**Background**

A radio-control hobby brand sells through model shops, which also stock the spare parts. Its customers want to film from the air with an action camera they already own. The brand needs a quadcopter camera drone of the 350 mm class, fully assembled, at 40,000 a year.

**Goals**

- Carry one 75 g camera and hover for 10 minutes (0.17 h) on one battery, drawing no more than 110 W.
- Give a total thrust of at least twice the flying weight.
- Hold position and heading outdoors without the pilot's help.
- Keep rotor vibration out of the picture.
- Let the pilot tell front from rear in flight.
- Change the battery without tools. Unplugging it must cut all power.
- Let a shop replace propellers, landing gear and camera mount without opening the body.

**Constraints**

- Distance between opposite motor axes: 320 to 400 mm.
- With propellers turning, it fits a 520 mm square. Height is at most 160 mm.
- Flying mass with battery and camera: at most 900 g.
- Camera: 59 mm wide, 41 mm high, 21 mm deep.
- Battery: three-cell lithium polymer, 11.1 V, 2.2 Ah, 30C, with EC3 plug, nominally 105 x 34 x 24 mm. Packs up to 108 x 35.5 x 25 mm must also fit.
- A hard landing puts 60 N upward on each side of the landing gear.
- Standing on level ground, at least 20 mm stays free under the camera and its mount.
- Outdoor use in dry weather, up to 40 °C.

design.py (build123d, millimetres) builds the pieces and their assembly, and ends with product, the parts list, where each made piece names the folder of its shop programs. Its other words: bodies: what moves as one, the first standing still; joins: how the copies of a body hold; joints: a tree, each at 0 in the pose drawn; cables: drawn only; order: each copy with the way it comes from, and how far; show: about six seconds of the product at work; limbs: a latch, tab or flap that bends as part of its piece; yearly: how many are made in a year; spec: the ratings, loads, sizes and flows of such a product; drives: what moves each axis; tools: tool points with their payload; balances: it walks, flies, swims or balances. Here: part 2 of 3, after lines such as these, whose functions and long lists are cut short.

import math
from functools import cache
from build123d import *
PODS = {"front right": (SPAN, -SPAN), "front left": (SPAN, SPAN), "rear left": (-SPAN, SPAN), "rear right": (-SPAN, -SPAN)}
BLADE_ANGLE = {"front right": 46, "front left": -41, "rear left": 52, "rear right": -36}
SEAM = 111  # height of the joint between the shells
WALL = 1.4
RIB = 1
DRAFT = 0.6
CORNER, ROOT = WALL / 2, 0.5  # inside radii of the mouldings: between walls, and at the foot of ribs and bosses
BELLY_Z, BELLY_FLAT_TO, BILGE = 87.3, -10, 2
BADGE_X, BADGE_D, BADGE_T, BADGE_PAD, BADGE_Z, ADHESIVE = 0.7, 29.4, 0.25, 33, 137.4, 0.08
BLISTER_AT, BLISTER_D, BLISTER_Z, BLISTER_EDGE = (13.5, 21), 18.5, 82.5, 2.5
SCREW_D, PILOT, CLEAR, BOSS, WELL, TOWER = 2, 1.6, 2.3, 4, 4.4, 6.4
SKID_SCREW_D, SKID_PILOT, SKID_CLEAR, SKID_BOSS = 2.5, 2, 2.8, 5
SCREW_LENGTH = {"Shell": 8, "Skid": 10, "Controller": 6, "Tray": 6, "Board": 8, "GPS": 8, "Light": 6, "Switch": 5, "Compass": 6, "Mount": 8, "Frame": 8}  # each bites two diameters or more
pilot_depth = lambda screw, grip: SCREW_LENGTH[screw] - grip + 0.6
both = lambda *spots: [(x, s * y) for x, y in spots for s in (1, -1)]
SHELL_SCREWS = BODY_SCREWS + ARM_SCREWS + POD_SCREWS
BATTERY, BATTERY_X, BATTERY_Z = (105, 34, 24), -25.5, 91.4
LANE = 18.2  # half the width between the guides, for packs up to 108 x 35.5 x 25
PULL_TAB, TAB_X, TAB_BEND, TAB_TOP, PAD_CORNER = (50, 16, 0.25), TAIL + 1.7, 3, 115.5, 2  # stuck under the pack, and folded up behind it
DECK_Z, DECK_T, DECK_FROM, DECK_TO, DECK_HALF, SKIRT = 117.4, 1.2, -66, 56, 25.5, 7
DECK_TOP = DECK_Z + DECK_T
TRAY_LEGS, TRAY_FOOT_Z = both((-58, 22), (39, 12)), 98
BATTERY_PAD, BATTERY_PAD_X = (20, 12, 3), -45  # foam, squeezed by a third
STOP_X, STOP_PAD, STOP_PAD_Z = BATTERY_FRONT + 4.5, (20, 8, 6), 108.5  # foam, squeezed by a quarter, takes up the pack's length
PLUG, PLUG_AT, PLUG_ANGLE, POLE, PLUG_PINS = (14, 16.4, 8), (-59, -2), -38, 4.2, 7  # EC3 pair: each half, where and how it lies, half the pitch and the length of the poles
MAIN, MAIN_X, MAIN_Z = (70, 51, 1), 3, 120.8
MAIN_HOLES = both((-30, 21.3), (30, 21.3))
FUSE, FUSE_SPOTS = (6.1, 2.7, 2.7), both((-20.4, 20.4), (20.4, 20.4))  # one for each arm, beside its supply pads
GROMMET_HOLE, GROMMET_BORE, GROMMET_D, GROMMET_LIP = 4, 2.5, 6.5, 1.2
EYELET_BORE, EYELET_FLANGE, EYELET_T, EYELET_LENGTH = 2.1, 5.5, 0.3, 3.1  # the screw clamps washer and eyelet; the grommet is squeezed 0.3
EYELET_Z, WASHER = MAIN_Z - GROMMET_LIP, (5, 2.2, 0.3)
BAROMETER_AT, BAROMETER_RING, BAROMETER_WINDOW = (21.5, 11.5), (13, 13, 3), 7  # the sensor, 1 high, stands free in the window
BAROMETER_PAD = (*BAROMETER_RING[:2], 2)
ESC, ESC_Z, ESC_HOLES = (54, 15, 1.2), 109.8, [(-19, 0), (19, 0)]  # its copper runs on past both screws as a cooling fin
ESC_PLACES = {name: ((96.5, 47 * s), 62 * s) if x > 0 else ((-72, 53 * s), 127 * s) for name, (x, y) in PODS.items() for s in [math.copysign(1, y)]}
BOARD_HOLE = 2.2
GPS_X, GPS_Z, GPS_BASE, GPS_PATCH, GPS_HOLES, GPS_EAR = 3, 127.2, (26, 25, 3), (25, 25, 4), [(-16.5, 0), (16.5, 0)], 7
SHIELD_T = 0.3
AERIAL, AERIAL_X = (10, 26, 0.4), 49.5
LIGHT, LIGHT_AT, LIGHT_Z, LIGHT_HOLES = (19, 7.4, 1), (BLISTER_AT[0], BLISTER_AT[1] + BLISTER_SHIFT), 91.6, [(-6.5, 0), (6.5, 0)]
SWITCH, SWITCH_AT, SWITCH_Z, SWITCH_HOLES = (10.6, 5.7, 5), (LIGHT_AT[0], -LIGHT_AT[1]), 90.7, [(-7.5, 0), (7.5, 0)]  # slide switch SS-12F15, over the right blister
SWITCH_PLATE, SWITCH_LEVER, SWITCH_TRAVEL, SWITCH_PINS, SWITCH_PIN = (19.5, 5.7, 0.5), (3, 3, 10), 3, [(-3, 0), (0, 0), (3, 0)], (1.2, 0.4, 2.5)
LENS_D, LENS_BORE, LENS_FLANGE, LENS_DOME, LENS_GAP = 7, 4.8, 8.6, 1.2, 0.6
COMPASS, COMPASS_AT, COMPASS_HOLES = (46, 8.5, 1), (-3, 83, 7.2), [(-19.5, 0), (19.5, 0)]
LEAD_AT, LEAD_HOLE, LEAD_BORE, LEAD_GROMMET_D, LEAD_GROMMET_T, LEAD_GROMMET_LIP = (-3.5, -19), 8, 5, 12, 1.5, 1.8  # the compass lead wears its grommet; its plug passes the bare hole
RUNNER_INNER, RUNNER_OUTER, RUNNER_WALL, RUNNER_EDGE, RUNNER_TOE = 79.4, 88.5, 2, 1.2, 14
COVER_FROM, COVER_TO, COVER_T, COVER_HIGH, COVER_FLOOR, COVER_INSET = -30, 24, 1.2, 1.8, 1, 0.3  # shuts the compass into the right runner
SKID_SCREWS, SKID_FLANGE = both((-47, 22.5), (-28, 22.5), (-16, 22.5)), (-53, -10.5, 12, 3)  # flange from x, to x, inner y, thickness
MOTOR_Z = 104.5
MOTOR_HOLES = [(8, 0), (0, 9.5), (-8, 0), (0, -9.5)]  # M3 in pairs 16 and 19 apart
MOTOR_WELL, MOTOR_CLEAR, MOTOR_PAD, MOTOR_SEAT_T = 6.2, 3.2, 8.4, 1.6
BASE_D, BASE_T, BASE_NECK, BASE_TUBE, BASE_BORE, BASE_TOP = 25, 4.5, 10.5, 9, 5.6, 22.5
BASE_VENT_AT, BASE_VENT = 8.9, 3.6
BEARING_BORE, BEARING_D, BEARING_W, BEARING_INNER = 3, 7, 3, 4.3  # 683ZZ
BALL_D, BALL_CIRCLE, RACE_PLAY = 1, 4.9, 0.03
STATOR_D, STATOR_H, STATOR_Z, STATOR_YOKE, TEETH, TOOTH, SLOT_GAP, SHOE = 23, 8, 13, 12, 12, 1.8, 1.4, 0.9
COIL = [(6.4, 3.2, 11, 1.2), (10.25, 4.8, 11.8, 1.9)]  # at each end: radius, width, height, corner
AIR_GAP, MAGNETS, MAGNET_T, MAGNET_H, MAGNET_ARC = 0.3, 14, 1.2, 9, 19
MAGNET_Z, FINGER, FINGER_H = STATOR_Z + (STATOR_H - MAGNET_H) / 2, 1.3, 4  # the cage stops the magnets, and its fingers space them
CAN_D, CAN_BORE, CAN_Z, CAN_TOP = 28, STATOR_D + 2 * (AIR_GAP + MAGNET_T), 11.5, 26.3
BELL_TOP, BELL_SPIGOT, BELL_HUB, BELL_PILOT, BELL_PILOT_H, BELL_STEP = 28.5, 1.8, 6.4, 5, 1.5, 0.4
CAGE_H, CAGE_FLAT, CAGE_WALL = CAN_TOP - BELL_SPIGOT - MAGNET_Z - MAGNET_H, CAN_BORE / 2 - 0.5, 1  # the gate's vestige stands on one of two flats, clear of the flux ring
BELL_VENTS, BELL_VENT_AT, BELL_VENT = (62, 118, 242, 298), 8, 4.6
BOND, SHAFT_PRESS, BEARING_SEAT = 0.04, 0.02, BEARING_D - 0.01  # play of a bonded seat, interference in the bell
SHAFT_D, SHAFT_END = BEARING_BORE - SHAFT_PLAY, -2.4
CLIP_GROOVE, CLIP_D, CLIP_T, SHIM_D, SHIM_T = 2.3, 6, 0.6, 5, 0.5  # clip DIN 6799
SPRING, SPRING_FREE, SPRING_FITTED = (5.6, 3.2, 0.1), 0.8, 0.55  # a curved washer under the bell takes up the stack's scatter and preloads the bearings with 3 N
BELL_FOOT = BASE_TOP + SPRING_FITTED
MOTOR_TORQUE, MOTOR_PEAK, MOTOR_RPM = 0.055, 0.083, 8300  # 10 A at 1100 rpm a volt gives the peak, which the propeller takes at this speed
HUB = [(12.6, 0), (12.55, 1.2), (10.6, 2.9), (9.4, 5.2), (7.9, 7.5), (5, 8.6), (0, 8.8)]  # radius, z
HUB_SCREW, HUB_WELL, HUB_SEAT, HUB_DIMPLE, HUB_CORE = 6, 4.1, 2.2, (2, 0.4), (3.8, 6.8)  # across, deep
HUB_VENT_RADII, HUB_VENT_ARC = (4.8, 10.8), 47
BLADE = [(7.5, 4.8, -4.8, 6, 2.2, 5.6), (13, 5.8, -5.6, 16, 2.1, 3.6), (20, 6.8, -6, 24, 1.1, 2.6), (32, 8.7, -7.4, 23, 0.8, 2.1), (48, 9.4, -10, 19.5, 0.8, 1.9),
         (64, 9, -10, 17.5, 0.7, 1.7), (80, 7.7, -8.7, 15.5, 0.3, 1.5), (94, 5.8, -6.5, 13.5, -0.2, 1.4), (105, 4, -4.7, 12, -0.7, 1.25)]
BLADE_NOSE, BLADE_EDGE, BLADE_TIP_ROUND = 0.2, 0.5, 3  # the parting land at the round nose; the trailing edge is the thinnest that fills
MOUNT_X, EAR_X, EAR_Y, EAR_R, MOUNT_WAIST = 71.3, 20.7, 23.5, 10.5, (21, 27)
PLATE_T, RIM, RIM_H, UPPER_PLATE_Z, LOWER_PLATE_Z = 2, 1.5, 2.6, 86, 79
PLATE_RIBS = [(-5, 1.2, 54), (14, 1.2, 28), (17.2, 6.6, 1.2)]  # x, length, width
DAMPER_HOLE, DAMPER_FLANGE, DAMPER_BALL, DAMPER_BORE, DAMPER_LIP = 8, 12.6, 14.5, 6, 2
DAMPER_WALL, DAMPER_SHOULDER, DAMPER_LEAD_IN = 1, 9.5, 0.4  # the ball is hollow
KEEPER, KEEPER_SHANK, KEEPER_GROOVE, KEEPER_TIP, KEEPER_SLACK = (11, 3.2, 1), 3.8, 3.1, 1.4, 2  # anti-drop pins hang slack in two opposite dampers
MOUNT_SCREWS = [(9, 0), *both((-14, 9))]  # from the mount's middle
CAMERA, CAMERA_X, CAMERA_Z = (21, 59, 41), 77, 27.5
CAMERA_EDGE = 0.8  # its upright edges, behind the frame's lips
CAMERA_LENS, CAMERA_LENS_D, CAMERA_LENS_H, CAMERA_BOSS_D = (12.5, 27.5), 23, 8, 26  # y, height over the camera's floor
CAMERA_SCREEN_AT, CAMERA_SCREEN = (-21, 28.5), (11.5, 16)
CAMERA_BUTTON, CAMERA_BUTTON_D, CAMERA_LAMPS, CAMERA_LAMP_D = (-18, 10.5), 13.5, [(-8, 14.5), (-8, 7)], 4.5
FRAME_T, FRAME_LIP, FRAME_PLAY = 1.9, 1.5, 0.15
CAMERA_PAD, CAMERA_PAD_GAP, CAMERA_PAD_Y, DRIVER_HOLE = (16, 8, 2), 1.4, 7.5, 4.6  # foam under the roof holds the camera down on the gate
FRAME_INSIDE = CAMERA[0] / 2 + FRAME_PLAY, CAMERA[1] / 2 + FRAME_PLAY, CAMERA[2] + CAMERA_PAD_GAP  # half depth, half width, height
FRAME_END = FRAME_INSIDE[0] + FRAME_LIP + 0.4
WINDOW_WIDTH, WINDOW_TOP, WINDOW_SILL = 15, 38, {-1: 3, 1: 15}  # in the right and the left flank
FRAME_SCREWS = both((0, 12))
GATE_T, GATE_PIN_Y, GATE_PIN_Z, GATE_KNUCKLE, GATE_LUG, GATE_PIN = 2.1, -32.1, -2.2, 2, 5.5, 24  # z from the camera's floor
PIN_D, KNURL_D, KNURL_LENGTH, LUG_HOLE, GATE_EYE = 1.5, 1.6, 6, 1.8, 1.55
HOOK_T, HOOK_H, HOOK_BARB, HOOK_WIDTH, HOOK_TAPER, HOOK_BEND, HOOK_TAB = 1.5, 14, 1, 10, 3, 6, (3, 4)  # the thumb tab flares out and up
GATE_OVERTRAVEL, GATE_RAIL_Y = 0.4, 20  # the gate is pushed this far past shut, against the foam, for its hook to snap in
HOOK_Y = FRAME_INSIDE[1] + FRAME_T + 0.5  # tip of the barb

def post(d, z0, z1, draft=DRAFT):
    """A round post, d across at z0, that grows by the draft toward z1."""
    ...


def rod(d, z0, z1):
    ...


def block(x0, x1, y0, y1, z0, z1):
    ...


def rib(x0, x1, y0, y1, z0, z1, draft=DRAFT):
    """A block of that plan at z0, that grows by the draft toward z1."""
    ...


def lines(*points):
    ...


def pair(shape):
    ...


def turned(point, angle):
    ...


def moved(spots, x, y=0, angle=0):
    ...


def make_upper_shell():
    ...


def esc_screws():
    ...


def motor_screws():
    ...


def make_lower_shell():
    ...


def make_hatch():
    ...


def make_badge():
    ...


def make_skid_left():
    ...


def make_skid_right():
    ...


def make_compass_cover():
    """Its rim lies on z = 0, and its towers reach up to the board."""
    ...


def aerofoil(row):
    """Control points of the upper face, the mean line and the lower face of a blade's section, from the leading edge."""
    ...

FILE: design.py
def blade():
    wires = []
    for upper, _, lower in map(aerofoil, BLADE):
        wires.append(Wire([Edge.make_bezier(*upper), *lines(upper[-1], lower[-1]), Edge.make_bezier(*lower[::-1]), *lines(lower[0], upper[0])]))
    tip, lead = BLADE[-1][:2]
    with BuildPart() as body:
        add(Solid.make_loft(wires))
        with BuildSketch(Plane.XY.offset(-8)):  # the tip's leading corner is rounded
            with BuildLine():
                arc = ThreePointArc((tip - 2 * BLADE_TIP_ROUND, lead + 1.6), (tip - 0.55 * BLADE_TIP_ROUND, lead - 1), (tip + 0.2, lead - 2 * BLADE_TIP_ROUND))
                Polyline(arc @ 1, (tip + 2, lead + 4), arc @ 0)
            make_face()
        extrude(amount=16, mode=Mode.SUBTRACT)
    return body.part


def root_fairing():
    """Fills the nook between the hub's foot and the underside of a blade."""
    wires = []
    for _, mean, _ in map(aerofoil, BLADE[:2]):
        lead, trail = mean[0] + Vector(0, 0.1, 0), mean[-1] - Vector(0, 0.1, 0)
        wires.append(Wire.make_polygon([lead, trail, (trail.X, trail.Y - 0.1, -0.5), (lead.X, lead.Y + 0.1, -0.5)]))
    return Solid.make_loft(wires, ruled=True) & rod(2 * HUB[0][0] + 0.7, -1, 10)


@cache
def make_propeller_ccw():
    with BuildPart() as propeller:
        with BuildSketch(Plane.XZ):
            with BuildLine():
                Spline(HUB[1:], tangents=[(-1, 0.7), (-1, 0)])
                Polyline(HUB[-1], (0, 0), HUB[0], HUB[1])
            make_face()
        revolve(axis=Axis.Z)
        with PolarLocations(0, 2):
            add([blade(), root_fairing()])
        add(rod(CAN_D + 0.6, -5, 0), mode=Mode.SUBTRACT)  # clears the bell
        with BuildSketch() as vents:
            Circle(HUB_VENT_RADII[1])
            Circle(HUB_VENT_RADII[0], mode=Mode.SUBTRACT)
            wedges = [Face(Wire.make_polygon([(0, 0), turned((15, 0), a - HUB_VENT_ARC / 2), turned((15, 0), a + HUB_VENT_ARC / 2)])) for a in BELL_VENTS]
            add(Compound(wedges), mode=Mode.INTERSECT)
            fillet(vents.vertices(), 1.4)
        extrude(amount=HUB[-1][1], taper=-DRAFT, mode=Mode.SUBTRACT)
        with Locations((HUB_SCREW, 0), (-HUB_SCREW, 0)):
            add([post(HUB_WELL, HUB_SEAT, 10), rod(SCREW_D + 0.2, 0, HUB_SEAT)], mode=Mode.SUBTRACT)
        add([rod(BELL_PILOT + 0.1, 0, BELL_PILOT_H + 0.3), post(HUB_CORE[0], HUB_CORE[1], 0), rod(HUB_DIMPLE[0], HUB[-1][1] - HUB_DIMPLE[1], 10)], mode=Mode.SUBTRACT)
    return propeller.part


def make_propeller_cw():
    with BuildPart() as propeller:
        add(make_propeller_ccw().mirror(Plane.XZ))
    return propeller.part


# ---------------------------------------------------------------- motor
def make_motor_base():
    with BuildPart() as base:
        add(post(BASE_D, BASE_T, 0, 2))
        add(rod(BASE_NECK, BASE_T, STATOR_Z))
        add(rod(BASE_TUBE - BOND, STATOR_Z, BASE_TOP))  # the stator is bonded on
        chamfer(base.edges().sort_by(Axis.Z)[-1], 0.3)
        add([rod(BASE_BORE, 0, BASE_TOP), rod(BEARING_SEAT, 0, BEARING_W), rod(BEARING_SEAT, BASE_TOP - BEARING_W, BASE_TOP)], mode=Mode.SUBTRACT)
        chamfer([e for e in base.edges().filter_by(GeomType.CIRCLE) if abs(e.radius - BEARING_SEAT / 2) < 0.01 and min(e.center().Z, BASE_TOP - e.center().Z) < 0.01], 0.3)
        with PolarLocations(BASE_VENT_AT, 4, 45):
            add(post(BASE_VENT, 0, BASE_T, 3), mode=Mode.SUBTRACT)
        with Locations(*MOTOR_HOLES):
            add(rod(3, 0, BASE_T), mode=Mode.SUBTRACT)  # M3
    return base.part


def make_motor_bell():
    under = CAN_TOP - BELL_SPIGOT
    with BuildPart() as bell:
        with BuildSketch(Plane.XZ):
            seat, rim, bore = (CAN_BORE - BOND) / 2, CAN_D / 2, (SHAFT_D - SHAFT_PRESS) / 2
            Polygon((bore, BELL_FOOT), (BELL_HUB / 2 - 0.2, BELL_FOOT), (BELL_HUB / 2, BELL_FOOT + 0.2), (BELL_HUB / 2, under), (seat - 0.3, under), (seat, under + 0.3), (seat, CAN_TOP), (rim - BELL_STEP, CAN_TOP), (rim - BELL_STEP, CAN_TOP + 0.5), (rim, CAN_TOP + 0.5),
                    (rim, BELL_TOP - 0.7), (rim - 0.7, BELL_TOP), (BELL_PILOT / 2, BELL_TOP), (BELL_PILOT / 2, BELL_TOP + BELL_PILOT_H - 0.3), (BELL_PILOT / 2 - 0.3, BELL_TOP + BELL_PILOT_H), (bore, BELL_TOP + BELL_PILOT_H), align=None)
        revolve(axis=Axis.Z)
        with Locations(*[turned((BELL_VENT_AT, 0), a) for a in BELL_VENTS]):
            add(post(BELL_VENT, under, BELL_TOP, 3), mode=Mode.SUBTRACT)
        with Locations((HUB_SCREW, 0), (-HUB_SCREW, 0)):
            add(rod(2, under, BELL_TOP), mode=Mode.SUBTRACT)  # M2
    return bell.part


def make_flux_ring():
    with BuildPart() as ring:
        with BuildSketch():
            Circle(CAN_D / 2)
            Circle(CAN_BORE / 2, mode=Mode.SUBTRACT)
        extrude(amount=CAN_TOP - CAN_Z)
    return ring.part


def make_motor_shaft():
    groove = -SHIM_T - 0.03
    with BuildPart() as shaft:
        add(rod(SHAFT_D, SHAFT_END, BELL_TOP + BELL_PILOT_H))
        chamfer(shaft.edges().filter_by(GeomType.CIRCLE), 0.3)
        add(rod(SHAFT_D, groove, groove - CLIP_T - 0.05) - rod(CLIP_GROOVE, 0, SHAFT_END), mode=Mode.SUBTRACT)
    return shaft.part


def make_stator_core():
    with BuildPart() as core:
        with BuildSketch() as lamination:
            Circle(STATOR_D / 2)
            Circle(STATOR_D / 2 - SHOE, mode=Mode.SUBTRACT)
            with PolarLocations(STATOR_D / 2, TEETH, 180 / TEETH):
                Rectangle(4 * SHOE, SLOT_GAP, mode=Mode.SUBTRACT)
            with PolarLocations(STATOR_D / 4, TEETH):
                Rectangle(STATOR_D / 2 - SHOE, TOOTH)
            Circle(STATOR_YOKE / 2)
            Circle(BASE_TUBE / 2, mode=Mode.SUBTRACT)
        extrude(lamination.sketch, STATOR_H)
    return core.part


def make_stator_winding():
    with BuildPart() as coil:
        for radius, width, height, corner in COIL:
            with BuildSketch(Plane.YZ.offset(radius)):
                with Locations((0, STATOR_H / 2)):
                    RectangleRounded(width, height, corner)
        loft(ruled=True)
        add(block(0, STATOR_D, -TOOTH / 2, TOOTH / 2, 0, STATOR_H), mode=Mode.SUBTRACT)
    with BuildPart() as winding:
        with PolarLocations(0, TEETH):
            add(coil.part)
        add(rod(STATOR_YOKE + 5, -0.8, -2.4) - rod(STATOR_YOKE + 2, 0, -3))  # the wires from coil to coil
    return winding.part


def make_magnet():
    with BuildPart() as magnet:
        with BuildSketch(Plane.XZ.rotated((0, 0, -MAGNET_ARC / 2))):
            with Locations((STATOR_D / 2 + AIR_GAP, 0)):
                Rectangle(MAGNET_T - 0.02, MAGNET_H, align=(Align.MIN, Align.MIN))
        revolve(axis=Axis.Z, revolution_arc=MAGNET_ARC)
    return magnet.part


def make_magnet_cage():
    """A ring from z = 0 up to the bell, and a finger below it for each gap between the magnets."""
    inner, outer = STATOR_D / 2 + AIR_GAP + 0.1, (CAN_BORE - 2 * BOND) / 2
    with BuildPart() as cage:
        with PolarLocations(0, MAGNETS, 180 / MAGNETS):
            add(rib(inner - 1, outer + 1, 0.1 - FINGER / 2, FINGER / 2 - 0.1, -FINGER_H, 0, 1.4))
        add(rod(2 * outer, 0, CAGE_H))
        add(rod(2 * outer, 0, FINGER_H) + post(2 * outer, 0, -FINGER_H, -1.5), mode=Mode.INTERSECT)
        add([rod(2 * inner, 0, CAGE_H) & block(CAGE_WALL - CAGE_FLAT, CAGE_FLAT - CAGE_WALL, -CAN_D, CAN_D, 0, CAGE_H), post(2 * inner, 0, -FINGER_H, 1.5)], mode=Mode.SUBTRACT)
        add(block(-CAGE_FLAT, CAGE_FLAT, -CAN_D, CAN_D, 0, CAGE_H) + rib(-CAGE_FLAT, CAGE_FLAT, -CAN_D, CAN_D, 0, -FINGER_H, -1.5), mode=Mode.INTERSECT)
    return cage.part


def make_spring_washer():
    """Drawn at its free height."""
    (outside, bore, thick), rise = SPRING, SPRING_FREE - SPRING[2]
    with BuildPart() as washer:
        with BuildSketch(Plane.XZ):
            radius = (outside ** 2 / 4 + rise ** 2) / 2 / rise
            with Locations((0, radius + thick)):
                Circle(radius + thick)
                Circle(radius, mode=Mode.SUBTRACT)
        extrude(amount=outside, both=True)
        add(make_washer(outside, bore, SPRING_FREE + thick), mode=Mode.INTERSECT)
    return washer.part


def make_washer(outside, bore, thick):
    with BuildPart() as washer:
        with BuildSketch():
            Circle(outside / 2)
            Circle(bore / 2, mode=Mode.SUBTRACT)
        extrude(amount=thick)
    return washer.part


def make_bearing_outer():
    with BuildPart() as ring:
        add(make_washer(BEARING_D, BEARING_D - 0.9, BEARING_W))
        with Locations((0, 0, 0.3)):
            add(make_washer(BEARING_D - 0.5, BEARING_INNER + 0.1, BEARING_W - 0.6))  # shields
        with Locations((0, 0, BEARING_W / 2)):
            Torus(BALL_CIRCLE / 2, BALL_D / 2)
    return ring.part


def make_bearing_inner():
    with BuildPart() as ring:
        add(make_washer(BEARING_INNER, BEARING_BORE, BEARING_W))
        with Locations((0, 0, BEARING_W / 2)):
            Torus(BALL_CIRCLE / 2, BALL_D / 2 + RACE_PLAY, mode=Mode.SUBTRACT)
    return ring.part


def make_clip():
    with BuildPart() as clip:
        with BuildSketch():
            Circle(CLIP_D / 2)
            Circle(CLIP_GROOVE / 2, mode=Mode.SUBTRACT)
            Polygon((0, -0.97), (1.2, -0.97), (3.5, -1.7), (3.5, 1.7), (1.2, 0.97), (0, 0.97), align=None, mode=Mode.SUBTRACT)
        extrude(amount=CLIP_T)
    return clip.part


# ---------------------------------------------------------------- battery bay and boards
def board_screws():
    return moved(MAIN_HOLES, MAIN_X)

def make_battery_tray():
    with BuildPart() as tray:
        with BuildSketch(Plane.XY.offset(DECK_Z)) as deck:
            edge = [(DECK_FROM, DECK_HALF), (MAIN_X + MAIN[0] / 2 - 1, DECK_HALF), (MAIN_X + MAIN[0] / 2 - 1, 16.5), (DECK_TO, 16.5)]
            Polygon(*edge, *[(x, -y) for x, y in reversed(edge)], align=None)
            fillet(deck.vertices(), 2)
            with Locations((MAIN_X, 0)):
                RectangleRounded(40, 26, 5, mode=Mode.SUBTRACT)  # cooling window
            with Locations(*both((MAIN_X, DECK_HALF))):
                RectangleRounded(50, 11, 2, mode=Mode.SUBTRACT)  # ways for the leads
        extrude(amount=DECK_T)
        add(pair(rib(DECK_FROM + 1, board_screws()[-1][0] + 1, LANE, LANE + RIB, DECK_Z - SKIRT, DECK_Z)))
        skirts = tray.edges(Select.LAST)
        add(rib(STOP_X, STOP_X + RIB, -TRAY_LEGS[2][1] - 1.2, TRAY_LEGS[2][1] + 1.2, DECK_Z - 2 * SKIRT, DECK_Z))  # the pack's stop
        fillet([e for e in tray.edges(Select.LAST) + skirts if abs(e.center().Z - DECK_Z) < 0.01], ROOT)
        for x, y in TRAY_LEGS[2:]:  # webs that tie the front legs to the stop, and the bosses to the skirts
            add(rib(STOP_X + 0.2, x - WELL / 2, y - WALL / 2, y + WALL / 2, DECK_Z - 2 * SKIRT + 0.5, DECK_Z + 0.3))
        for x, y in board_screws():
            add(rib(x - 1.7, x + 1.7, math.copysign(LANE + 0.3, y), y, DECK_Z - 3.5, DECK_Z + 0.3))
        with Locations(*TRAY_LEGS):
            add(post(TOWER, TRAY_FOOT_Z, DECK_Z))
            add([post(WELL, TRAY_FOOT_Z + WALL, DECK_TOP), rod(CLEAR, TRAY_FOOT_Z, DECK_TOP)], mode=Mode.SUBTRACT)
        with Locations(*board_screws()):
            add([post(BOSS + 0.4, DECK_Z - 4, DECK_Z), rod(BOSS + 0.6, DECK_TOP, EYELET_Z - EYELET_T)])
            add(rod(PILOT, DECK_Z - 4, MAIN_Z), mode=Mode.SUBTRACT)
    return tray.part


def make_pad(size):
    """Self-adhesive foam or film."""
    with BuildPart() as pad:
        with BuildSketch():
            RectangleRounded(size[0], size[1], PAD_CORNER)
        extrude(amount=size[2])
    return pad.part


def make_battery_pad():
    return make_pad(BATTERY_PAD)


def make_stop_pad():
    return make_pad(STOP_PAD)


def make_barometer_ring():
    with BuildPart() as ring:
        add(make_pad(BAROMETER_RING))
        with BuildSketch():
            RectangleRounded(BAROMETER_WINDOW, BAROMETER_WINDOW, PAD_CORNER / 2)
        extrude(amount=BAROMETER_RING[2], mode=Mode.SUBTRACT)
    return ring.part


def make_barometer_pad():
    return make_pad(BAROMETER_PAD)


def make_camera_pad():
    return make_pad(CAMERA_PAD)


def make_pull_tab():
    """Its upright end stands at x = 0, and its flat end lies on z = 0."""
    (length, width, thick), high = PULL_TAB, TAB_TOP - BATTERY_Z + PULL_TAB[2]
    with BuildPart() as tab:
        with BuildSketch(Plane.XZ):
            RectangleRounded(2 * length, 2 * high, TAB_BEND + thick, align=(Align.MIN, Align.MIN))
            with Locations((thick, thick)):
                RectangleRounded(2 * length, 2 * high, TAB_BEND, align=(Align.MIN, Align.MIN), mode=Mode.SUBTRACT)
            Rectangle(length, high, align=(Align.MIN, Align.MIN), mode=Mode.INTERSECT)
        extrude(amount=width / 2, both=True)
        short = tab.edges().filter_by(lambda edge: abs(edge.length - thick) < 0.01)
        fillet([edge for edge in short if edge.center().X > length - 0.01 or edge.center().Z > high - 0.01], PAD_CORNER)
    return tab.part


def make_board(size, holes, hole=BOARD_HOLE):
    with BuildPart() as board:
        with BuildSketch():
            RectangleRounded(size[0], size[1], 1.5)
            with Locations(*holes):
                Circle(hole / 2, mode=Mode.SUBTRACT)
        extrude(amount=size[2])
    return board.part


def make_main_board():
    return make_board(MAIN, MAIN_HOLES, GROMMET_HOLE)


def make_speed_controller():
    return make_board(ESC, ESC_HOLES)


def make_compass_board():
    return make_board(COMPASS, COMPASS_HOLES)


def make_light_board():
    return make_board(LIGHT, LIGHT_HOLES)


def make_light_lens():
    top = LIGHT_Z - BLISTER_Z - LENS_GAP
    with BuildPart() as lens:
        with BuildSketch(Plane.XZ):
            with BuildLine():
                TangentArc((0, -LENS_DOME), (LENS_D / 2, 0), tangent=(1, 0))
                Polyline((LENS_D / 2, 0), (LENS_D / 2, WALL), (0, WALL), (0, -LENS_DOME))
            make_face()
        revolve(axis=Axis.Z)
        add([rod(LENS_FLANGE, WALL, WALL + 1.2), post(LENS_D, top, WALL + 1.2)])
        add(post(LENS_BORE - 0.2, WALL, top, 1), mode=Mode.SUBTRACT)
    return lens.part


def gps_outline():
    with BuildSketch() as outline:
        RectangleRounded(GPS_BASE[0], GPS_BASE[1], 1)
        SlotCenterToCenter(2 * GPS_HOLES[1][0], GPS_EAR)
        with Locations(*GPS_HOLES):
            Circle(BOARD_HOLE / 2, mode=Mode.SUBTRACT)
    return outline.sketch


def make_gps_shield():
    with BuildPart() as shield:
        extrude(gps_outline(), SHIELD_T)
    return shield.part


def make_gps_module():
    with BuildPart() as module:
        extrude(gps_outline(), GPS_BASE[2])
    return module.part


def make_box(size, edge):
    """A bought block that stands on z = 0."""
    with BuildPart() as box:
        Box(*size, align=(Align.CENTER, Align.CENTER, Align.MIN))
        fillet(box.edges(), edge)
    return box.part


def make_plug(male):
    """One half of the EC3 pair, mating at x = 0."""
    with BuildPart() as plug:
        with BuildSketch(Plane.YZ):
            RectangleRounded(PLUG[1], PLUG[2], 3)
        extrude(amount=PLUG[0] if male else -PLUG[0])
        with BuildSketch(Plane.YZ):
            with Locations((POLE, 0), (-POLE, 0)):
                Circle(2.9)
        extrude(amount=PLUG_PINS, mode=Mode.SUBTRACT if male else Mode.ADD)
    return plug.part


def make_switch_body():
    """Its plate lies on z = 0."""
    with BuildPart() as body:
        with BuildSketch():
            RectangleRounded(*SWITCH_PLATE[:2], 1.5)
            with Locations(*SWITCH_HOLES):
                Circle(BOARD_HOLE / 2, mode=Mode.SUBTRACT)
        extrude(amount=SWITCH_PLATE[2])
        Box(*SWITCH, align=(Align.CENTER, Align.CENTER, Align.MIN))
        Box(SWITCH_LEVER[0] + SWITCH_TRAVEL + 0.2, SWITCH_LEVER[1] + 0.2, 2, mode=Mode.SUBTRACT)
        with Locations(*[(x, y, SWITCH[2]) for x, y in SWITCH_PINS]):
            Box(*SWITCH_PIN, align=(Align.CENTER, Align.CENTER, Align.MIN))
    return body.part


def make_switch_lever():
    """At the rear end of its travel: off."""
    with BuildPart() as lever:
        with Locations((-SWITCH_TRAVEL / 2, 0, -SWITCH_LEVER[2])):
            Box(*SWITCH_LEVER[:2], SWITCH_LEVER[2] + 0.95, align=(Align.CENTER, Align.CENTER, Align.MIN))
        chamfer(lever.edges().group_by(Axis.Z)[0], 0.3)
    return lever.part


def make_grommet(hole, bore, outside, panel, lip):
    with BuildPart() as grommet:
        add([rod(outside, -lip, 0), rod(outside, panel, panel + lip)])
        fillet(grommet.edges().filter_by(GeomType.CIRCLE), 0.4)
        add(rod(hole, 0, panel))
        add(rod(bore, -lip, panel + lip), mode=Mode.SUBTRACT)
    return grommet.part


def make_eyelet():
    with BuildPart() as eyelet:
        add([rod(GROMMET_BORE, 0, EYELET_LENGTH), rod(EYELET_FLANGE, -EYELET_T, 0)])
        add(rod(EYELET_BORE, -EYELET_T, EYELET_LENGTH), mode=Mode.SUBTRACT)
    return eyelet.part


# ---------------------------------------------------------------- camera mount
def ears():
    return both((EAR_X, EAR_Y), (-EAR_X, EAR_Y))


def plate_outline(inset):
    """Four ears, joined by hollow arcs."""
    edges, r = [], EAR_R - inset
    for x, y in ((1, 1), (-1, 1), (-1, -1), (1, -1)):
        a, b, c = [Vector(x * (EAR_X + u), y * (EAR_Y + v)) for u, v in (turned((r, 0), angle) for angle in (-38, 45, 122))]
        edges.append(Edge.make_three_point_arc(a, b, c))
        if x == y:
            edges.append(Edge.make_three_point_arc(a, (x * (MOUNT_WAIST[0] - inset), 0), (a.X, -a.Y)))
            edges.append(Edge.make_three_point_arc(c, (0, y * (MOUNT_WAIST[1] - inset)), (-c.X, c.Y)))
    return Face(Wire(edges))


def damper_plate():
    """The web from z = 0 up, with its rim above it."""
    with BuildPart() as plate:
        loft([Pos(0, 0, z) * plate_outline(inset) for z, inset in ((0, 0.1), (PLATE_T, 0), (PLATE_T + RIM_H, 0.1))], ruled=True)
        loft([Pos(0, 0, z) * plate_outline(inset) for z, inset in ((PLATE_T, RIM + 0.1), (PLATE_T + RIM_H, RIM))], ruled=True, mode=Mode.SUBTRACT)
        with Locations(*ears()):
            add([rod(DAMPER_HOLE, 0, PLATE_T), post(DAMPER_HOLE, DAMPER_LEAD_IN, 0, 45)], mode=Mode.SUBTRACT)
    return plate.part


def make_upper_damper_plate():
    with BuildPart() as plate:
        add(damper_plate())
        with BuildSketch(Plane.XY.offset(PLATE_T)):
            for x, length, width in PLATE_RIBS:
                with Locations((x, 0)):
                    Rectangle(length, width)
        extrude(amount=RIM_H - 0.4)
        with Locations(*MOUNT_SCREWS):
            add(rod(CLEAR, 0, PLATE_T), mode=Mode.SUBTRACT)
        with Locations(*moved(FRAME_SCREWS, CAMERA_X - MOUNT_X)):
            add(rod(DRIVER_HOLE, 0, PLATE_T), mode=Mode.SUBTRACT)  # lets the frame's screws through
    return plate.part


def make_lower_damper_plate():
    with BuildPart() as plate:
        add(damper_plate().mirror(Plane.XY.offset(PLATE_T / 2)))
        with Locations(*moved(FRAME_SCREWS, CAMERA_X - MOUNT_X)):
            add(rod(CLEAR, 0, PLATE_T), mode=Mode.SUBTRACT)
        with BuildSketch():
            with Locations((-8, 0)):
                RectangleRounded(16, 26, 5)  # lets a driver through to the upper plate's screws
            with Locations(MOUNT_SCREWS[0]):
                Circle(DRIVER_HOLE / 2)
        extrude(amount=PLATE_T, mode=Mode.SUBTRACT)
    return plate.part


def damper_section():
    """From the damper's middle: where its ball, its neck and its lip end."""
    gap = (UPPER_PLATE_Z - LOWER_PLATE_Z - PLATE_T) / 2
    return gap, gap + PLATE_T, gap + PLATE_T + DAMPER_LIP


def make_damper():
    ball, neck, end = damper_section()
    bore, hole, flange, shoulder = DAMPER_BORE / 2, DAMPER_HOLE / 2, DAMPER_FLANGE / 2, DAMPER_SHOULDER / 2
    with BuildPart() as damper:
        with BuildSketch(Plane.XZ):
            with BuildLine():
                for s in (1, -1):  # each flange ends in a cone that starts in the plate's hole
                    Polyline((shoulder, s * (ball - DAMPER_WALL)), (bore, s * (ball - DAMPER_WALL)), (bore, s * end), (hole, s * end), (flange, s * (end - 1)), (flange, s * neck), (hole, s * neck), (hole, s * ball), (shoulder, s * ball))
                for inset in (0, DAMPER_WALL):
                    ThreePointArc((shoulder, ball - inset), (DAMPER_BALL / 2 - inset, 0), (shoulder, inset - ball))
            make_face()
        revolve(axis=Axis.Z)
    return damper.part


def keeper_groove():
    """How far the groove lies under the pin's head."""
    return 2 * damper_section()[2] + KEEPER_SLACK


def make_keeper_pin():
    """Its head lies on z = 0."""
    groove, tip = -keeper_groove(), -keeper_groove() - KEEPER[2] - 0.05
    with BuildPart() as pin:
        add([rod(KEEPER[0], 0, KEEPER[2]), rod(KEEPER_SHANK, 0, groove), rod(KEEPER_GROOVE, groove, tip), post(KEEPER_SHANK, tip, tip - KEEPER_TIP, -20)])
    return pin.part


def make_keeper_washer():
    with BuildPart() as washer:
        add(make_washer(*KEEPER))
        with BuildSketch():  # slits let it spring over the pin's tip
            with PolarLocations(KEEPER[1] / 2, 3):
                Rectangle(4, 0.6)
        extrude(amount=KEEPER[2], mode=Mode.SUBTRACT)
    return washer.part


def camera_bay():
    x, y, top = FRAME_INSIDE
    with BuildPart() as bay:
        add(rib(-x, x, -y, y, top, 0, 0.5))
        fillet(bay.edges() - bay.edges().group_by(Axis.Z)[0], CORNER)
    return bay.part


def make_camera_frame():
    """About the middle of the camera's floor."""
    (x, y, top), seat = FRAME_INSIDE, LOWER_PLATE_Z - CAMERA_Z
    with BuildPart() as stand:  # two ribbed bosses, screwed to the lower damper plate
        add(rib(-0.7, 0.7, -FRAME_SCREWS[0][1] - 5, FRAME_SCREWS[0][1] + 5, seat - RIM_H - 0.3, top + FRAME_T))
        with Locations(*FRAME_SCREWS):
            add([post(BOSS + 0.4, seat, top + FRAME_T), rib(1 - x, x - 1, -0.7, 0.7, seat, top + FRAME_T)])
    with BuildPart() as frame:
        add(rib(-x - FRAME_LIP, x + FRAME_LIP, -y - FRAME_T, y + FRAME_T, top + FRAME_T, 0, 0.5))
        fillet(frame.edges().group_by(Axis.Z)[-1].filter_by(Axis.X), 3)
        with BuildSketch(Plane.YZ.offset(FRAME_END - GATE_LUG)):  # lugs at the four corners
            with Locations((GATE_PIN_Y, GATE_PIN_Z)):
                Circle(GATE_KNUCKLE)
            with Locations((GATE_PIN_Y + 0.9, GATE_PIN_Z + 1.2)):
                Rectangle(2.2, 2.4)
            mirror(about=Plane.YZ)
        lugs = extrude(amount=GATE_LUG)
        mirror(lugs, Plane.YZ)
        add(camera_bay(), mode=Mode.SUBTRACT)
        add(rib(-FRAME_END - 1, FRAME_END + 1, -y + FRAME_LIP, y - FRAME_LIP, top - FRAME_LIP, 0, 0.5), mode=Mode.SUBTRACT)
        for side, sill in WINDOW_SILL.items():
            with BuildSketch(Plane.XZ):
                with Locations((0, (sill + WINDOW_TOP) / 2)):
                    RectangleRounded(WINDOW_WIDTH, WINDOW_TOP - sill, 1.5)
            extrude(amount=-side * (y + 5), mode=Mode.SUBTRACT)
        with BuildSketch(Plane.YZ):  # the bead that the gate's hook snaps over
            tip = HOOK_Y + HOOK_BARB - 0.1
            Polygon((y + 1, HOOK_H - 4.2), (HOOK_Y - 0.3, HOOK_H - 4.2), (tip, HOOK_H - 2.5), (tip, HOOK_H - 2), (y + 1, HOOK_H - 2), align=None)
        extrude(amount=HOOK_WIDTH / 2, both=True)
        with BuildSketch(Plane.YZ):
            with Locations((GATE_PIN_Y, GATE_PIN_Z)):
                Circle(LUG_HOLE / 2)
        extrude(amount=FRAME_END, both=True, mode=Mode.SUBTRACT)
        add(stand.part)
        fillet([e for e in frame.edges().filter_by_position(Axis.Z, top + FRAME_T - 0.01, top + FRAME_T + 0.01) if abs(e.center().X) < x and abs(e.center().Y) < y / 1.5], ROOT)
        with Locations(*FRAME_SCREWS):
            add(rod(PILOT, seat, seat - pilot_depth("Frame", PLATE_T)), mode=Mode.SUBTRACT)
        with Locations((MOUNT_X + MOUNT_SCREWS[0][0] - CAMERA_X, 0)):
            add(rod(DRIVER_HOLE, top, seat), mode=Mode.SUBTRACT)  # reaches the mount's front screw
    return frame.part


def make_camera_gate():
    """About the middle of the camera's floor."""
    half, under, crown = -GATE_PIN_Y - GATE_KNUCKLE - 0.4, -GATE_T - GATE_OVERTRAVEL, -GATE_OVERTRAVEL
    stem, back, barb, (out, up) = HOOK_Y + HOOK_BARB, HOOK_Y + HOOK_BARB + HOOK_T, HOOK_H - 2, HOOK_TAB
    with BuildPart() as hook:
        with BuildSketch(Plane.YZ):
            Polygon((half - 1, under), (back - 0.2, under), (back, HOOK_H - 0.5), (back + out, HOOK_H + up - 1), (back + out - 1, HOOK_H + up), (stem + 0.3, HOOK_H), (HOOK_Y, barb + 0.3), (HOOK_Y, barb), (stem, barb),
                    (stem - 0.2, under + 1.8), (half - 1, under + 1.8), align=None)
        extrude(amount=HOOK_WIDTH, both=True)
        add(rib(-HOOK_WIDTH / 2, HOOK_WIDTH / 2, 0, 50, HOOK_H + up, under, HOOK_TAPER), mode=Mode.INTERSECT)
    with BuildPart() as gate:
        add(block(-FRAME_END, FRAME_END, -half, half, under, crown))
        add(pair(rib(1 - CAMERA[0] / 2, CAMERA[0] / 2 - 1, GATE_RAIL_Y - 1, GATE_RAIL_Y + 1, 0, crown, 5)))  # the camera sits on these
        with BuildSketch(Plane.YZ):
            with Locations((GATE_PIN_Y, GATE_PIN_Z)):
                Circle(GATE_KNUCKLE - 0.1)
            Polygon((GATE_PIN_Y, under), (1 - half, under), (1 - half, crown), (GATE_PIN_Y, crown), align=None)
            with Locations((GATE_PIN_Y, GATE_PIN_Z)):
                Circle(GATE_EYE / 2, mode=Mode.SUBTRACT)
        extrude(amount=FRAME_END - GATE_LUG - 0.2, both=True)
        add(hook.part)
    return gate.part


def camera_face():
    """Seen from the front: y across, z up from the camera's floor."""
    return Plane.YZ.offset(CAMERA[0] / 2 - 1)


def make_camera_body():
    with BuildPart() as body:
        with BuildSketch(Plane.YZ.offset(-CAMERA[0] / 2)):
            RectangleRounded(*CAMERA[1:], 2, align=(Align.CENTER, Align.MIN))
        extrude(amount=CAMERA[0] - 1)
        with BuildSketch():
            RectangleRounded(*CAMERA[:2], CAMERA_EDGE)
        extrude(amount=CAMERA[2], mode=Mode.INTERSECT)
        for d, high in ((CAMERA_BOSS_D, CAMERA_LENS_H / 2), (CAMERA_LENS_D, CAMERA_LENS_H)):
            with BuildSketch(camera_face()):
                with Locations(CAMERA_LENS):
                    Circle(d / 2)
            extrude(amount=high + 1)
        chamfer(body.edges().sort_by(Axis.X)[-1], 0.8)
        for d, deep in ((CAMERA_LENS_D - 4, 0.8), (CAMERA_LENS_D - 8, 1.6)):
            with BuildSketch(camera_face().offset(CAMERA_LENS_H + 1)):
                with Locations(CAMERA_LENS):
                    Circle(d / 2)
            extrude(amount=-deep, mode=Mode.SUBTRACT)
    return body.part


def make_camera_front():
    with BuildPart() as front:
        with BuildSketch(camera_face()):
            RectangleRounded(*CAMERA[1:], 2, align=(Align.CENTER, Align.MIN))
            with Locations(CAMERA_LENS):
                Circle(CAMERA_BOSS_D / 2, mode=Mode.SUBTRACT)
            with Locations(CAMERA_SCREEN_AT):
                RectangleRounded(*CAMERA_SCREEN, 0.8, mode=Mode.SUBTRACT)
        extrude(amount=1)
        with BuildSketch():
            RectangleRounded(*CAMERA[:2], CAMERA_EDGE)
        extrude(amount=CAMERA[2], mode=Mode.INTERSECT)
        with BuildSketch(camera_face().offset(1)):
            for spot, d in ((CAMERA_BUTTON, CAMERA_BUTTON_D), *[(lamp, CAMERA_LAMP_D) for lamp in CAMERA_LAMPS]):
                with Locations(spot):
                    Circle(d / 2)
                    Circle(d / 2 - 0.5, mode=Mode.SUBTRACT)
        extrude(amount=-0.4, mode=Mode.SUBTRACT)
    return front.part


def make_camera_screen():
    with BuildPart() as screen:
        with BuildSketch(camera_face()):
            with Locations(CAMERA_SCREEN_AT):
                RectangleRounded(*CAMERA_SCREEN, 0.8)
        extrude(amount=0.5)
    return screen.part


# ---------------------------------------------------------------- standard parts
def make_tapping_screw(d, length):
    head, high = 1.9 * d, 0.83 * d
    with BuildPart() as screw:
        with BuildSketch(Plane.XZ):
            Polygon((0, -length), (0.1 * d, -length), (d / 2, 0.8 * d - length), (d / 2, 0), (head / 2, 0), (head / 2, 0.55 * high), (0.34 * head, high), (0, high), align=None)
        revolve(axis=Axis.Z)
        with BuildSketch(Plane.XY.offset(high)):
            Rectangle(d, 0.22 * d)
            Rectangle(0.22 * d, d)
        extrude(amount=-0.6 * high, mode=Mode.SUBTRACT)
    return screw.part


def make_socket_screw(d, length, head, high, key, edge):
    with BuildPart() as screw:
        add(rod(head, 0, high))
        fillet(screw.edges().sort_by(Axis.Z)[-1], edge)
        add(rod(d, -length, 0))
        with BuildSketch(Plane.XY.offset(high)):
            RegularPolygon(key / 2, 6, major_radius=False)
        extrude(amount=-0.6 * high, mode=Mode.SUBTRACT)
    return screw.part


def make_knurled_pin():
    with BuildPart() as pin:
        add(rod(PIN_D, 0, GATE_PIN))
        chamfer(pin.edges().filter_by(GeomType.CIRCLE), 0.15)
        add(rod(KNURL_D, (GATE_PIN - KNURL_LENGTH) / 2, (GATE_PIN + KNURL_LENGTH) / 2))
    return pin.part


def on_motors(z, turning=False):
    return [Location((x, y, MOTOR_Z + z), (0, 0, BLADE_ANGLE[name] * turning)) for name, (x, y) in PODS.items()]


def downward(spots, z):
    """Places of screws that are driven from above."""
    return [Location((x, y, z)) for x, y in spots]


def upward(spots, z):
    return [Location((x, y, z), (180, 0, 0)) for x, y in spots]


if __name__ == "__main__":
    screw = {name: make_tapping_screw(SKID_SCREW_D if name == "Skid" else SCREW_D, length) for name, length in SCREW_LENGTH.items()}
    motor_screw, propeller_screw = make_socket_screw(3, 6, 5.7, 1.65, 2, 1.3), make_socket_screw(2, 6, 3.8, 2, 1.5, 0.2)
    base, bell, ring, shaft, core, winding, magnet = make_motor_base(), make_motor_bell(), make_flux_ring(), make_motor_shaft(), make_stator_core(), make_stator_winding(), make_magnet()
    outer, inner = make_bearing_outer(), make_bearing_inner()
    shim, clip, controller, damper, camera_pad = make_washer(SHIM_D, BEARING_BORE, SHIM_T), make_clip(), make_speed_controller(), make_damper(), make_camera_pad()
    grommet, eyelet, washer = make_grommet(GROMMET_HOLE, GROMMET_BORE, GROMMET_D, MAIN[2], GROMMET_LIP), make_eyelet(), make_washer(*WASHER)
    cage, spring, keeper_pin, keeper_washer, fuse = make_magnet_cage(), make_spring_washer(), make_keeper_pin(), make_keeper_washer(), make_box(FUSE, 0.2)
    hubs = on_motors(BELL_TOP, True)
    damper_z = (UPPER_PLATE_Z + LOWER_PLATE_Z + PLATE_T) / 2
    keepers = downward(moved(ears()[1:3], MOUNT_X), damper_z + damper_section()[2])
    plug = Location((*PLUG_AT, DECK_TOP + PLUG[2] / 2), (0, 0, PLUG_ANGLE))
    barometer = Location((MAIN_X + BAROMETER_AT[0], BAROMETER_AT[1], MAIN_Z + MAIN[2]))
    camera = Location((CAMERA_X, 0, CAMERA_Z))
    compass = Location((COMPASS_AT[0], -COMPASS_AT[1], COMPASS_AT[2]), (-90, 0, 0))
    assembly = Compound(children=[
        Location() * make_lower_shell(),  # Lower shell-1
        Location() * make_upper_shell(),  # Upper shell-1
        Location() * make_hatch(),  # Hatch-1
        Location((BADGE_X, 0, BADGE_Z + ADHESIVE)) * make_badge(),  # Badge-1
        *[place * screw["Shell"] for place in upward(SHELL_SCREWS, SEAM - WALL)],  # Shell screw
        Location() * make_skid_left(),  # Left skid-1
        Location() * make_skid_right(),  # Right skid-1
        *[place * screw["Skid"] for place in upward(SKID_SCREWS, BELLY_Z - SKID_FLANGE[3])],  # Skid screw
        *[place * base for place in on_motors(0)],  # Motor base
        *[place * core for place in on_motors(STATOR_Z)],  # Stator core
        *[place * winding for place in on_motors(STATOR_Z)],  # Stator winding
        *[place * outer for z in (0, BASE_TOP - BEARING_W) for place in on_motors(z)],  # Bearing outer ring
        *[place * inner for z in (0, BASE_TOP - BEARING_W) for place in on_motors(z)],  # Bearing inner ring
        *[place * shaft for place in on_motors(0, True)],  # Motor shaft
        *[place * bell for place in on_motors(0, True)],  # Motor bell
        *[place * ring for place in on_motors(CAN_Z, True)],  # Flux ring
        *[place * cage for place in on_motors(MAGNET_Z + MAGNET_H, True)],  # Magnet cage
        *[place * Rotation(0, 0, 360 * k / MAGNETS) * magnet for place in on_motors(MAGNET_Z, True) for k in range(MAGNETS)],  # Rotor magnet
        *[place * spring for place in on_motors(BASE_TOP)],  # Preload washer
        *[place * shim for place in on_motors(-SHIM_T)],  # Shaft shim
        *[place * clip for place in on_motors(-SHIM_T - 0.05 - CLIP_T)],  # Shaft clip
        *[place * motor_screw for place in upward(motor_screws(), MOTOR_Z - MOTOR_SEAT_T)],  # Motor screw
        hubs[0] * make_propeller_ccw(),  # Red propeller CCW-1
        hubs[1] * make_propeller_cw(),  # Red propeller CW-1
        hubs[2] * make_propeller_ccw(),  # Grey propeller CCW-1
        hubs[3] * make_propeller_cw(),  # Grey propeller CW-1
        *[hub * Location((s * HUB_SCREW, 0, HUB_SEAT)) * propeller_screw for hub in hubs for s in (1, -1)],  # Propeller screw
        *[Location((x, y, ESC_Z), (0, 0, angle)) * controller for (x, y), angle in ESC_PLACES.values()],  # Speed controller
        *[place * screw["Controller"] for place in downward(esc_screws(), ESC_Z + ESC[2])],  # Controller screw
        Location() * make_battery_tray(),  # Battery tray-1
        *[place * screw["Tray"] for place in downward(TRAY_LEGS, TRAY_FOOT_Z + WALL)],  # Tray screw
        Location((BATTERY_PAD_X, 0, DECK_Z - BATTERY_PAD[2])) * make_battery_pad(),  # Battery pad-1
        Plane((STOP_X, 0, STOP_PAD_Z), x_dir=(0, 1, 0), z_dir=(-1, 0, 0)).location * make_stop_pad(),  # Stop pad-1
        Location((BATTERY_X, 0, BATTERY_Z)) * make_box(BATTERY, 2.5),  # Battery-1
        Location((TAB_X, 0, BATTERY_Z - PULL_TAB[2])) * make_pull_tab(),  # Pull tab-1
        plug * make_plug(False),  # Battery plug-1
        plug * make_plug(True),  # Battery socket-1
        Location((MAIN_X, 0, MAIN_Z)) * make_main_board(),  # Main board-1
        *[place * fuse for place in downward(moved(FUSE_SPOTS, MAIN_X), MAIN_Z + MAIN[2])],  # Arm fuse
        *[place * grommet for place in downward(board_screws(), MAIN_Z)],  # Board grommet
        *[place * eyelet for place in downward(board_screws(), EYELET_Z)],  # Board eyelet
        *[place * washer for place in downward(board_screws(), EYELET_Z + EYELET_LENGTH)],  # Board washer
        *[place * screw["Board"] for place in downward(board_screws(), EYELET_Z + EYELET_LENGTH + WASHER[2])],  # Board screw
        barometer * make_barometer_ring(),  # Barometer ring-1
        barometer * Location((0, 0, BAROMETER_RING[2])) * make_barometer_pad(),  # Barometer pad-1
        Location((AERIAL_X, 0, DECK_TOP)) * make_box(AERIAL, 0.1),  # Receiver aerial-1
        Location((GPS_X, 0, GPS_Z)) * make_gps_module(),  # GPS module-1
        Location((GPS_X, 0, GPS_Z + GPS_BASE[2])) * make_box(GPS_PATCH, 0.5),  # GPS patch aerial-1
        Location((GPS_X, 0, GPS_Z - SHIELD_T)) * make_gps_shield(),  # GPS shield-1
        *[place * screw["GPS"] for place in upward(moved(GPS_HOLES, GPS_X), GPS_Z - SHIELD_T)],  # GPS screw
        Location((*BLISTER_AT, BLISTER_Z)) * make_light_lens(),  # Light lens-1
        Location((*LIGHT_AT, LIGHT_Z)) * make_light_board(),  # Light board-1
        *[place * screw["Light"] for place in downward(moved(LIGHT_HOLES, *LIGHT_AT), LIGHT_Z + LIGHT[2])],  # Light screw
        Location((*SWITCH_AT, SWITCH_Z)) * make_switch_body(),  # Power switch-1
        Location((*SWITCH_AT, SWITCH_Z)) * make_switch_lever(),  # Power switch lever-1
        *[place * screw["Switch"] for place in downward(moved(SWITCH_HOLES, *SWITCH_AT), SWITCH_Z + SWITCH_PLATE[2])],  # Switch screw
        compass * make_compass_board(),  # Compass board-1
        Location((0, -RUNNER_INNER, 0), (90, 0, 0)) * make_compass_cover(),  # Compass cover-1
        *[compass * place * screw["Compass"] for place in downward(COMPASS_HOLES, COMPASS[2] + COVER_FLOOR)],  # Compass screw
        Location((*LEAD_AT, BELLY_Z)) * make_grommet(LEAD_HOLE, LEAD_BORE, LEAD_GROMMET_D, LEAD_GROMMET_T, LEAD_GROMMET_LIP),  # Lead grommet-1
        Location((MOUNT_X, 0, UPPER_PLATE_Z)) * make_upper_damper_plate(),  # Upper damper plate-1
        *[place * screw["Mount"] for place in upward(moved(MOUNT_SCREWS, MOUNT_X), UPPER_PLATE_Z)],  # Mount screw
        *[place * damper for place in downward(moved(ears(), MOUNT_X), damper_z)],  # Damper
        *[place * keeper_pin for place in keepers],  # Anti-drop pin
        *[place * Location((0, 0, -keeper_groove() - KEEPER[2] - 0.05)) * keeper_washer for place in keepers],  # Anti-drop washer
        Location((MOUNT_X, 0, LOWER_PLATE_Z)) * make_lower_damper_plate(),  # Lower damper plate-1
        camera * make_camera_frame(),  # Camera frame-1
        *[place * screw["Frame"] for place in downward(moved(FRAME_SCREWS, CAMERA_X), LOWER_PLATE_Z + PLATE_T)],  # Frame screw
        *[camera * place * camera_pad for place in downward(both((0, CAMERA_PAD_Y)), FRAME_INSIDE[2] - CAMERA_PAD[2])],  # Camera pad
        camera * make_camera_gate(),  # Camera gate-1
        camera * Location((-GATE_PIN / 2, GATE_PIN_Y, GATE_PIN_Z), (0, 90, 0)) * make_knurled_pin(),  # Gate pin-1
        camera * make_camera_body(),  # Camera-1
        camera * make_camera_front(),  # Camera front-1
        camera * make_camera_screen(),  # Camera screen-1
    ])


def copies(name, count, first=1):
    return [f"{name}-{k}" for k in range(first, first + count)]


def made(folder, material, finish):
    return {"folder": folder, "material": material, "finish": finish}


WHITE, RED, GREY, DARK = "#eeeaf2 plastic", "#d42a16 plastic", "#4f5a54 plastic", "#2c302e plastic"
MOTOR_STATOR = "wound stator 23 x 8, 12 teeth, for a sensorless brushless outrunner motor, 1100 KV, 11.1 V, 10 A"
SWITCH_UNIT = "panel slide switch SPDT 50 V 0.5 A, ears 15 apart, 3 mm travel, lever 10"
GPS_UNIT, CAMERA_UNIT = "GPS module with 25 mm patch aerial, 3.3 V 40 mA", "action camera 59 x 41 x 21 with its own cell"
pieces = {
    "Lower shell": made("lower_shell", "PC-ABS", WHITE),
    "Upper shell": made("upper_shell", "PC-ABS", WHITE),
    "Hatch": made("hatch", "PC-ABS", RED),
    "Badge": made("badge", "PET", "#2b2b2b plastic"),
    "Left skid": made("left_skid", "PA6-GF30", GREY),
    "Right skid": made("right_skid", "PA6-GF30", GREY),
    "Red propeller CCW": made("propeller_ccw", "PA6-GF30", RED),
    "Red propeller CW": made("propeller_cw", "PA6-GF30", RED),
    "Grey propeller CCW": made("propeller_ccw", "PA6-GF30", GREY),
    "Grey propeller CW": made("propeller_cw", "PA6-GF30", GREY),
    "Motor base": {**made("motor_base", "aluminium A380", "aluminium"), "threads": [{"male": False, "d": 3, "pitch": 0.5, "from": [x, y, 0], "to": [x, y, BASE_T]} for x, y in MOTOR_HOLES]},

    "Motor bell": {**made("motor_bell", "aluminium A380", "black paint"), "threads": [{"male": False, "d": 2, "pitch": 0.4, "from": [x, 0, BELL_TOP], "to": [x, 0, CAN_TOP - BELL_SPIGOT]} for x in (HUB_SCREW, -HUB_SCREW)]},
    "Flux ring": made("flux_ring", "mild steel S235", "black paint"),
    "Motor shaft": made("motor_shaft", "stainless steel 420", "stainless steel"),
    "Battery tray": made("battery_tray", "ABS", "black plastic"),
    "Magnet cage": made("magnet_cage", "PA6", "black plastic"),  # the finished rotor is balanced to G6.3 with putty on this ring
    "Battery pad": made("battery_pad", "foam", "black rubber"),  # soft polyurethane, faced with PET film so that the pack slides
    "Stop pad": made("stop_pad", "foam", "black rubber"),
    "Barometer ring": made("barometer_ring", "foam", "black rubber"),  # open-celled: the sensor breathes through its sides
    "Barometer pad": made("barometer_pad", "foam", "black rubber"),  # roofs the ring, and keeps light and the propellers' wash off the sensor
    "Camera pad": made("camera_pad", "foam", "black rubber"),
    "Pull tab": made("pull_tab", "PET", "black plastic"),
    "Speed controller": made("speed_controller", "FR4", "green plastic"),
    "Main board": made("main_board", "FR4", "green plastic"),
    "Compass board": made("compass_board", "FR4", "black plastic"),
    "Compass cover": made("compass_cover", "PA6-GF30", GREY),
    "Light board": made("light_board", "FR4", "green plastic"),
    "Light lens": made("light_lens", "PC", "clear"),
    "GPS shield": made("gps_shield", "galvanised steel DX51D", "zinc steel"),
    "Upper damper plate": made("upper_damper_plate", "PA6-GF30", DARK),
    "Lower damper plate": made("lower_damper_plate", "PA6-GF30", DARK),
    "Damper": made("damper", "silicone", "black rubber"),  # 30 Shore A
    "Camera frame": made("camera_frame", "PA6-GF30", DARK),
    "Camera gate": made("camera_gate", "PA6", DARK),
    "Stator core": {"bought": MOTOR_STATOR, "material": "electrical steel M270-35A", "finish": "steel", "grams": 12},
    "Stator winding": {"bought": MOTOR_STATOR, "material": "copper", "finish": "copper", "grams": 7},
    "Rotor magnet": {"bought": "neodymium arc magnet N45SH 9 x 4.1 x 1.2", "finish": "nickel", "grams": 0.32},  # set north and south by turns
    "Bearing outer ring": {"bought": "BEARING 683"},  # shielded on both sides, 683ZZ
    "Bearing inner ring": {"bought": "BEARING 683"},
    "Preload washer": {"bought": "curved spring washer {1} x {0} x {2}, free height {3}".format(*SPRING, SPRING_FREE), "material": "spring steel", "finish": "blackened steel", "grams": 0.013, "flexible": True},
    "Shaft shim": {"bought": "steel shim washer 3 x 5 x 0.5", "finish": "steel", "grams": 0.05},
    "Shaft clip": {"bought": "DIN6799 2.3"},
    "Motor screw": {"bought": "ISO7380 M3x6"},  # bought with a locking patch on the thread
    "Propeller screw": {"bought": "ISO4762 M2x6"},  # likewise with a locking patch
    "Gate pin": {"bought": f"hinge pin {PIN_D} x {GATE_PIN}, knurled in the middle", "material": "stainless steel 303", "finish": "stainless steel", "grams": 0.34},
    **{f"{name} screw": {"bought": f"TAPPING {SKID_SCREW_D if name == 'Skid' else SCREW_D}x{length}"} for name, length in SCREW_LENGTH.items() if name != "Compass"},
    "Compass screw": {"bought": f"TAPPING {SCREW_D}x{SCREW_LENGTH['Compass']}", "material": "stainless steel 316"},  # not magnetic
    "Board eyelet": {"bought": "flanged brass sleeve for a servo grommet, 2.5 x 2.1 x 3.1", "material": "brass C260", "finish": "brass", "grams": 0.09},
    "Board washer": {"bought": "ISO7089 M2"},
    "Lead grommet": {"bought": "rubber grommet for an 8 mm hole, 8 x 5, 1.5 mm panel", "material": "rubber", "finish": "black rubber", "grams": 0.5, "flexible": True},
    "Board grommet": {"bought": "rubber grommet for a 4 mm hole, 4 x 2.5, 1 mm panel", "material": "rubber", "finish": "black rubber", "grams": 0.1, "flexible": True},
    "Anti-drop pin": {"bought": "anti-drop pin for damper balls, 3.8 x 17, head 11", "material": "PA6", "finish": "black plastic", "grams": 0.3},
    "Anti-drop washer": {"bought": "slit push-on washer for an anti-drop pin, 11 x 3.2 x 1", "material": "PA6", "finish": "black plastic", "grams": 0.1, "flexible": True},
    "Power switch": {"bought": SWITCH_UNIT, "material": "zinc steel", "finish": "zinc steel", "grams": 1},
    "Power switch lever": {"bought": SWITCH_UNIT, "material": "acetal (POM)", "finish": "black plastic", "grams": 0.15},
    "Battery": {"bought": "lithium polymer flight battery 3S 11.1 V 2.2 Ah 30C, 105 x 34 x 24", "finish": "#30343c plastic", "grams": 176},
    "Battery plug": {"bought": "EC3 plug 60 A, battery side", "finish": "blue plastic", "grams": 3},
    "Battery socket": {"bought": "EC3 socket 60 A, device side", "finish": "blue plastic", "grams": 3},
    "Arm fuse": {"bought": "surface-mount fuse 15 A, 24 V DC, breaking 300 A, 6.1 x 2.7 x 2.7", "finish": WHITE, "grams": 0.1},
    "Receiver aerial": {"bought": "self-adhesive 2.4 GHz film aerial 26 x 10 with coaxial lead and U.FL plug", "finish": "black plastic", "grams": 0.3},
    "GPS module": {"bought": GPS_UNIT, "finish": "green plastic", "grams": 4},
    "GPS patch aerial": {"bought": GPS_UNIT, "finish": "#c8a888 plastic", "grams": 9},
    "Camera": {"bought": CAMERA_UNIT, "finish": "black plastic", "grams": 70},
    "Camera front": {"bought": CAMERA_UNIT, "finish": "#c9c6c0 plastic", "grams": 4},
    "Camera screen": {"bought": CAMERA_UNIT, "finish": "#5c6448 plastic", "grams": 1},
}

# ---- The four rotors
UP, DOWN = [0, 0, 1], [0, 0, -1]
PROPELLERS = ["Red propeller CCW-1", "Red propeller CW-1", "Grey propeller CCW-1", "Grey propeller CW-1"]
bodies, joints, drives, joins, motor_steps, propeller_steps = {"airframe": ["Lower shell-1"]}, [], [], [], [], []
for k, ((name, (x, y)), propeller) in enumerate(zip(PODS.items(), PROPELLERS), 1):
    base, bell, ring, cage, shaft, core, winding, spring, shim, clip = (f"{piece}-{k}" for piece in ("Motor base", "Motor bell", "Flux ring", "Magnet cage", "Motor shaft", "Stator core", "Stator winding", "Preload washer", "Shaft shim", "Shaft clip"))
    lower, upper = ([f"Bearing outer ring-{n}", f"Bearing inner ring-{n}"] for n in (k, k + 4))
    magnets, screws = copies("Rotor magnet", MAGNETS, MAGNETS * (k - 1) + 1), copies("Propeller screw", 2, 2 * k - 1)
    bodies[f"{name} rotor"] = [bell, ring, cage, shaft, spring, shim, clip, lower[1], upper[1], *magnets, propeller, *screws]
    joints.append({"name": f"{name} rotor", "type": "hinge", "on": "airframe", "moves": f"{name} rotor", "at": [x, y, MOTOR_Z + BASE_TOP / 2], "axis": UP})
    drives.append({"joint": f"{name} rotor", "by": [core, ring], "rated": MOTOR_TORQUE, "peak": MOTOR_PEAK, "speed": 6 * MOTOR_RPM, "brake": False})
    joins += [[core, base, "glue"], [ring, bell, "glue"], [cage, ring, "glue"], [shaft, bell, "press"], [clip, shaft, "snap"], *[[magnet, ring, "glue"] for magnet in magnets]]
    joins += [[outer, base, "press"] for outer, _ in (lower, upper)]
    motor_steps += [
        {"group": f"{name} bell", "steps": [{"put": [ring]}, {"put": [bell], "from": UP, "travel": 8}, {"put": [cage], "from": DOWN, "travel": 16}, {"put": magnets, "from": DOWN, "travel": 14},
                                            {"put": [shaft], "from": DOWN, "travel": 22}, {"put": [spring], "from": DOWN, "travel": 28}]},
        {"group": f"{name} motor", "steps": [{"put": [base]}, {"put": lower, "from": DOWN, "travel": 6}, {"put": upper, "from": UP, "travel": 6}, {"put": [core, winding], "from": UP, "travel": 15},
                                             {"put": [f"@{name} bell"], "from": UP, "travel": 30}, {"put": [shim], "from": DOWN, "travel": 5}, {"put": [clip], "from": [-1, 0, 0], "travel": 18}]},
        {"put": [f"@{name} motor"], "from": UP, "travel": 20}]
    propeller_steps += [{"put": [propeller], "from": UP, "travel": 10}, {"put": screws, "from": UP, "travel": 16}]

# ---- Power switch, hatch and camera gate
bodies |= {"switch lever": ["Power switch lever-1"], "hatch": ["Hatch-1"], "camera gate": ["Camera gate-1", "Gate pin-1"]}
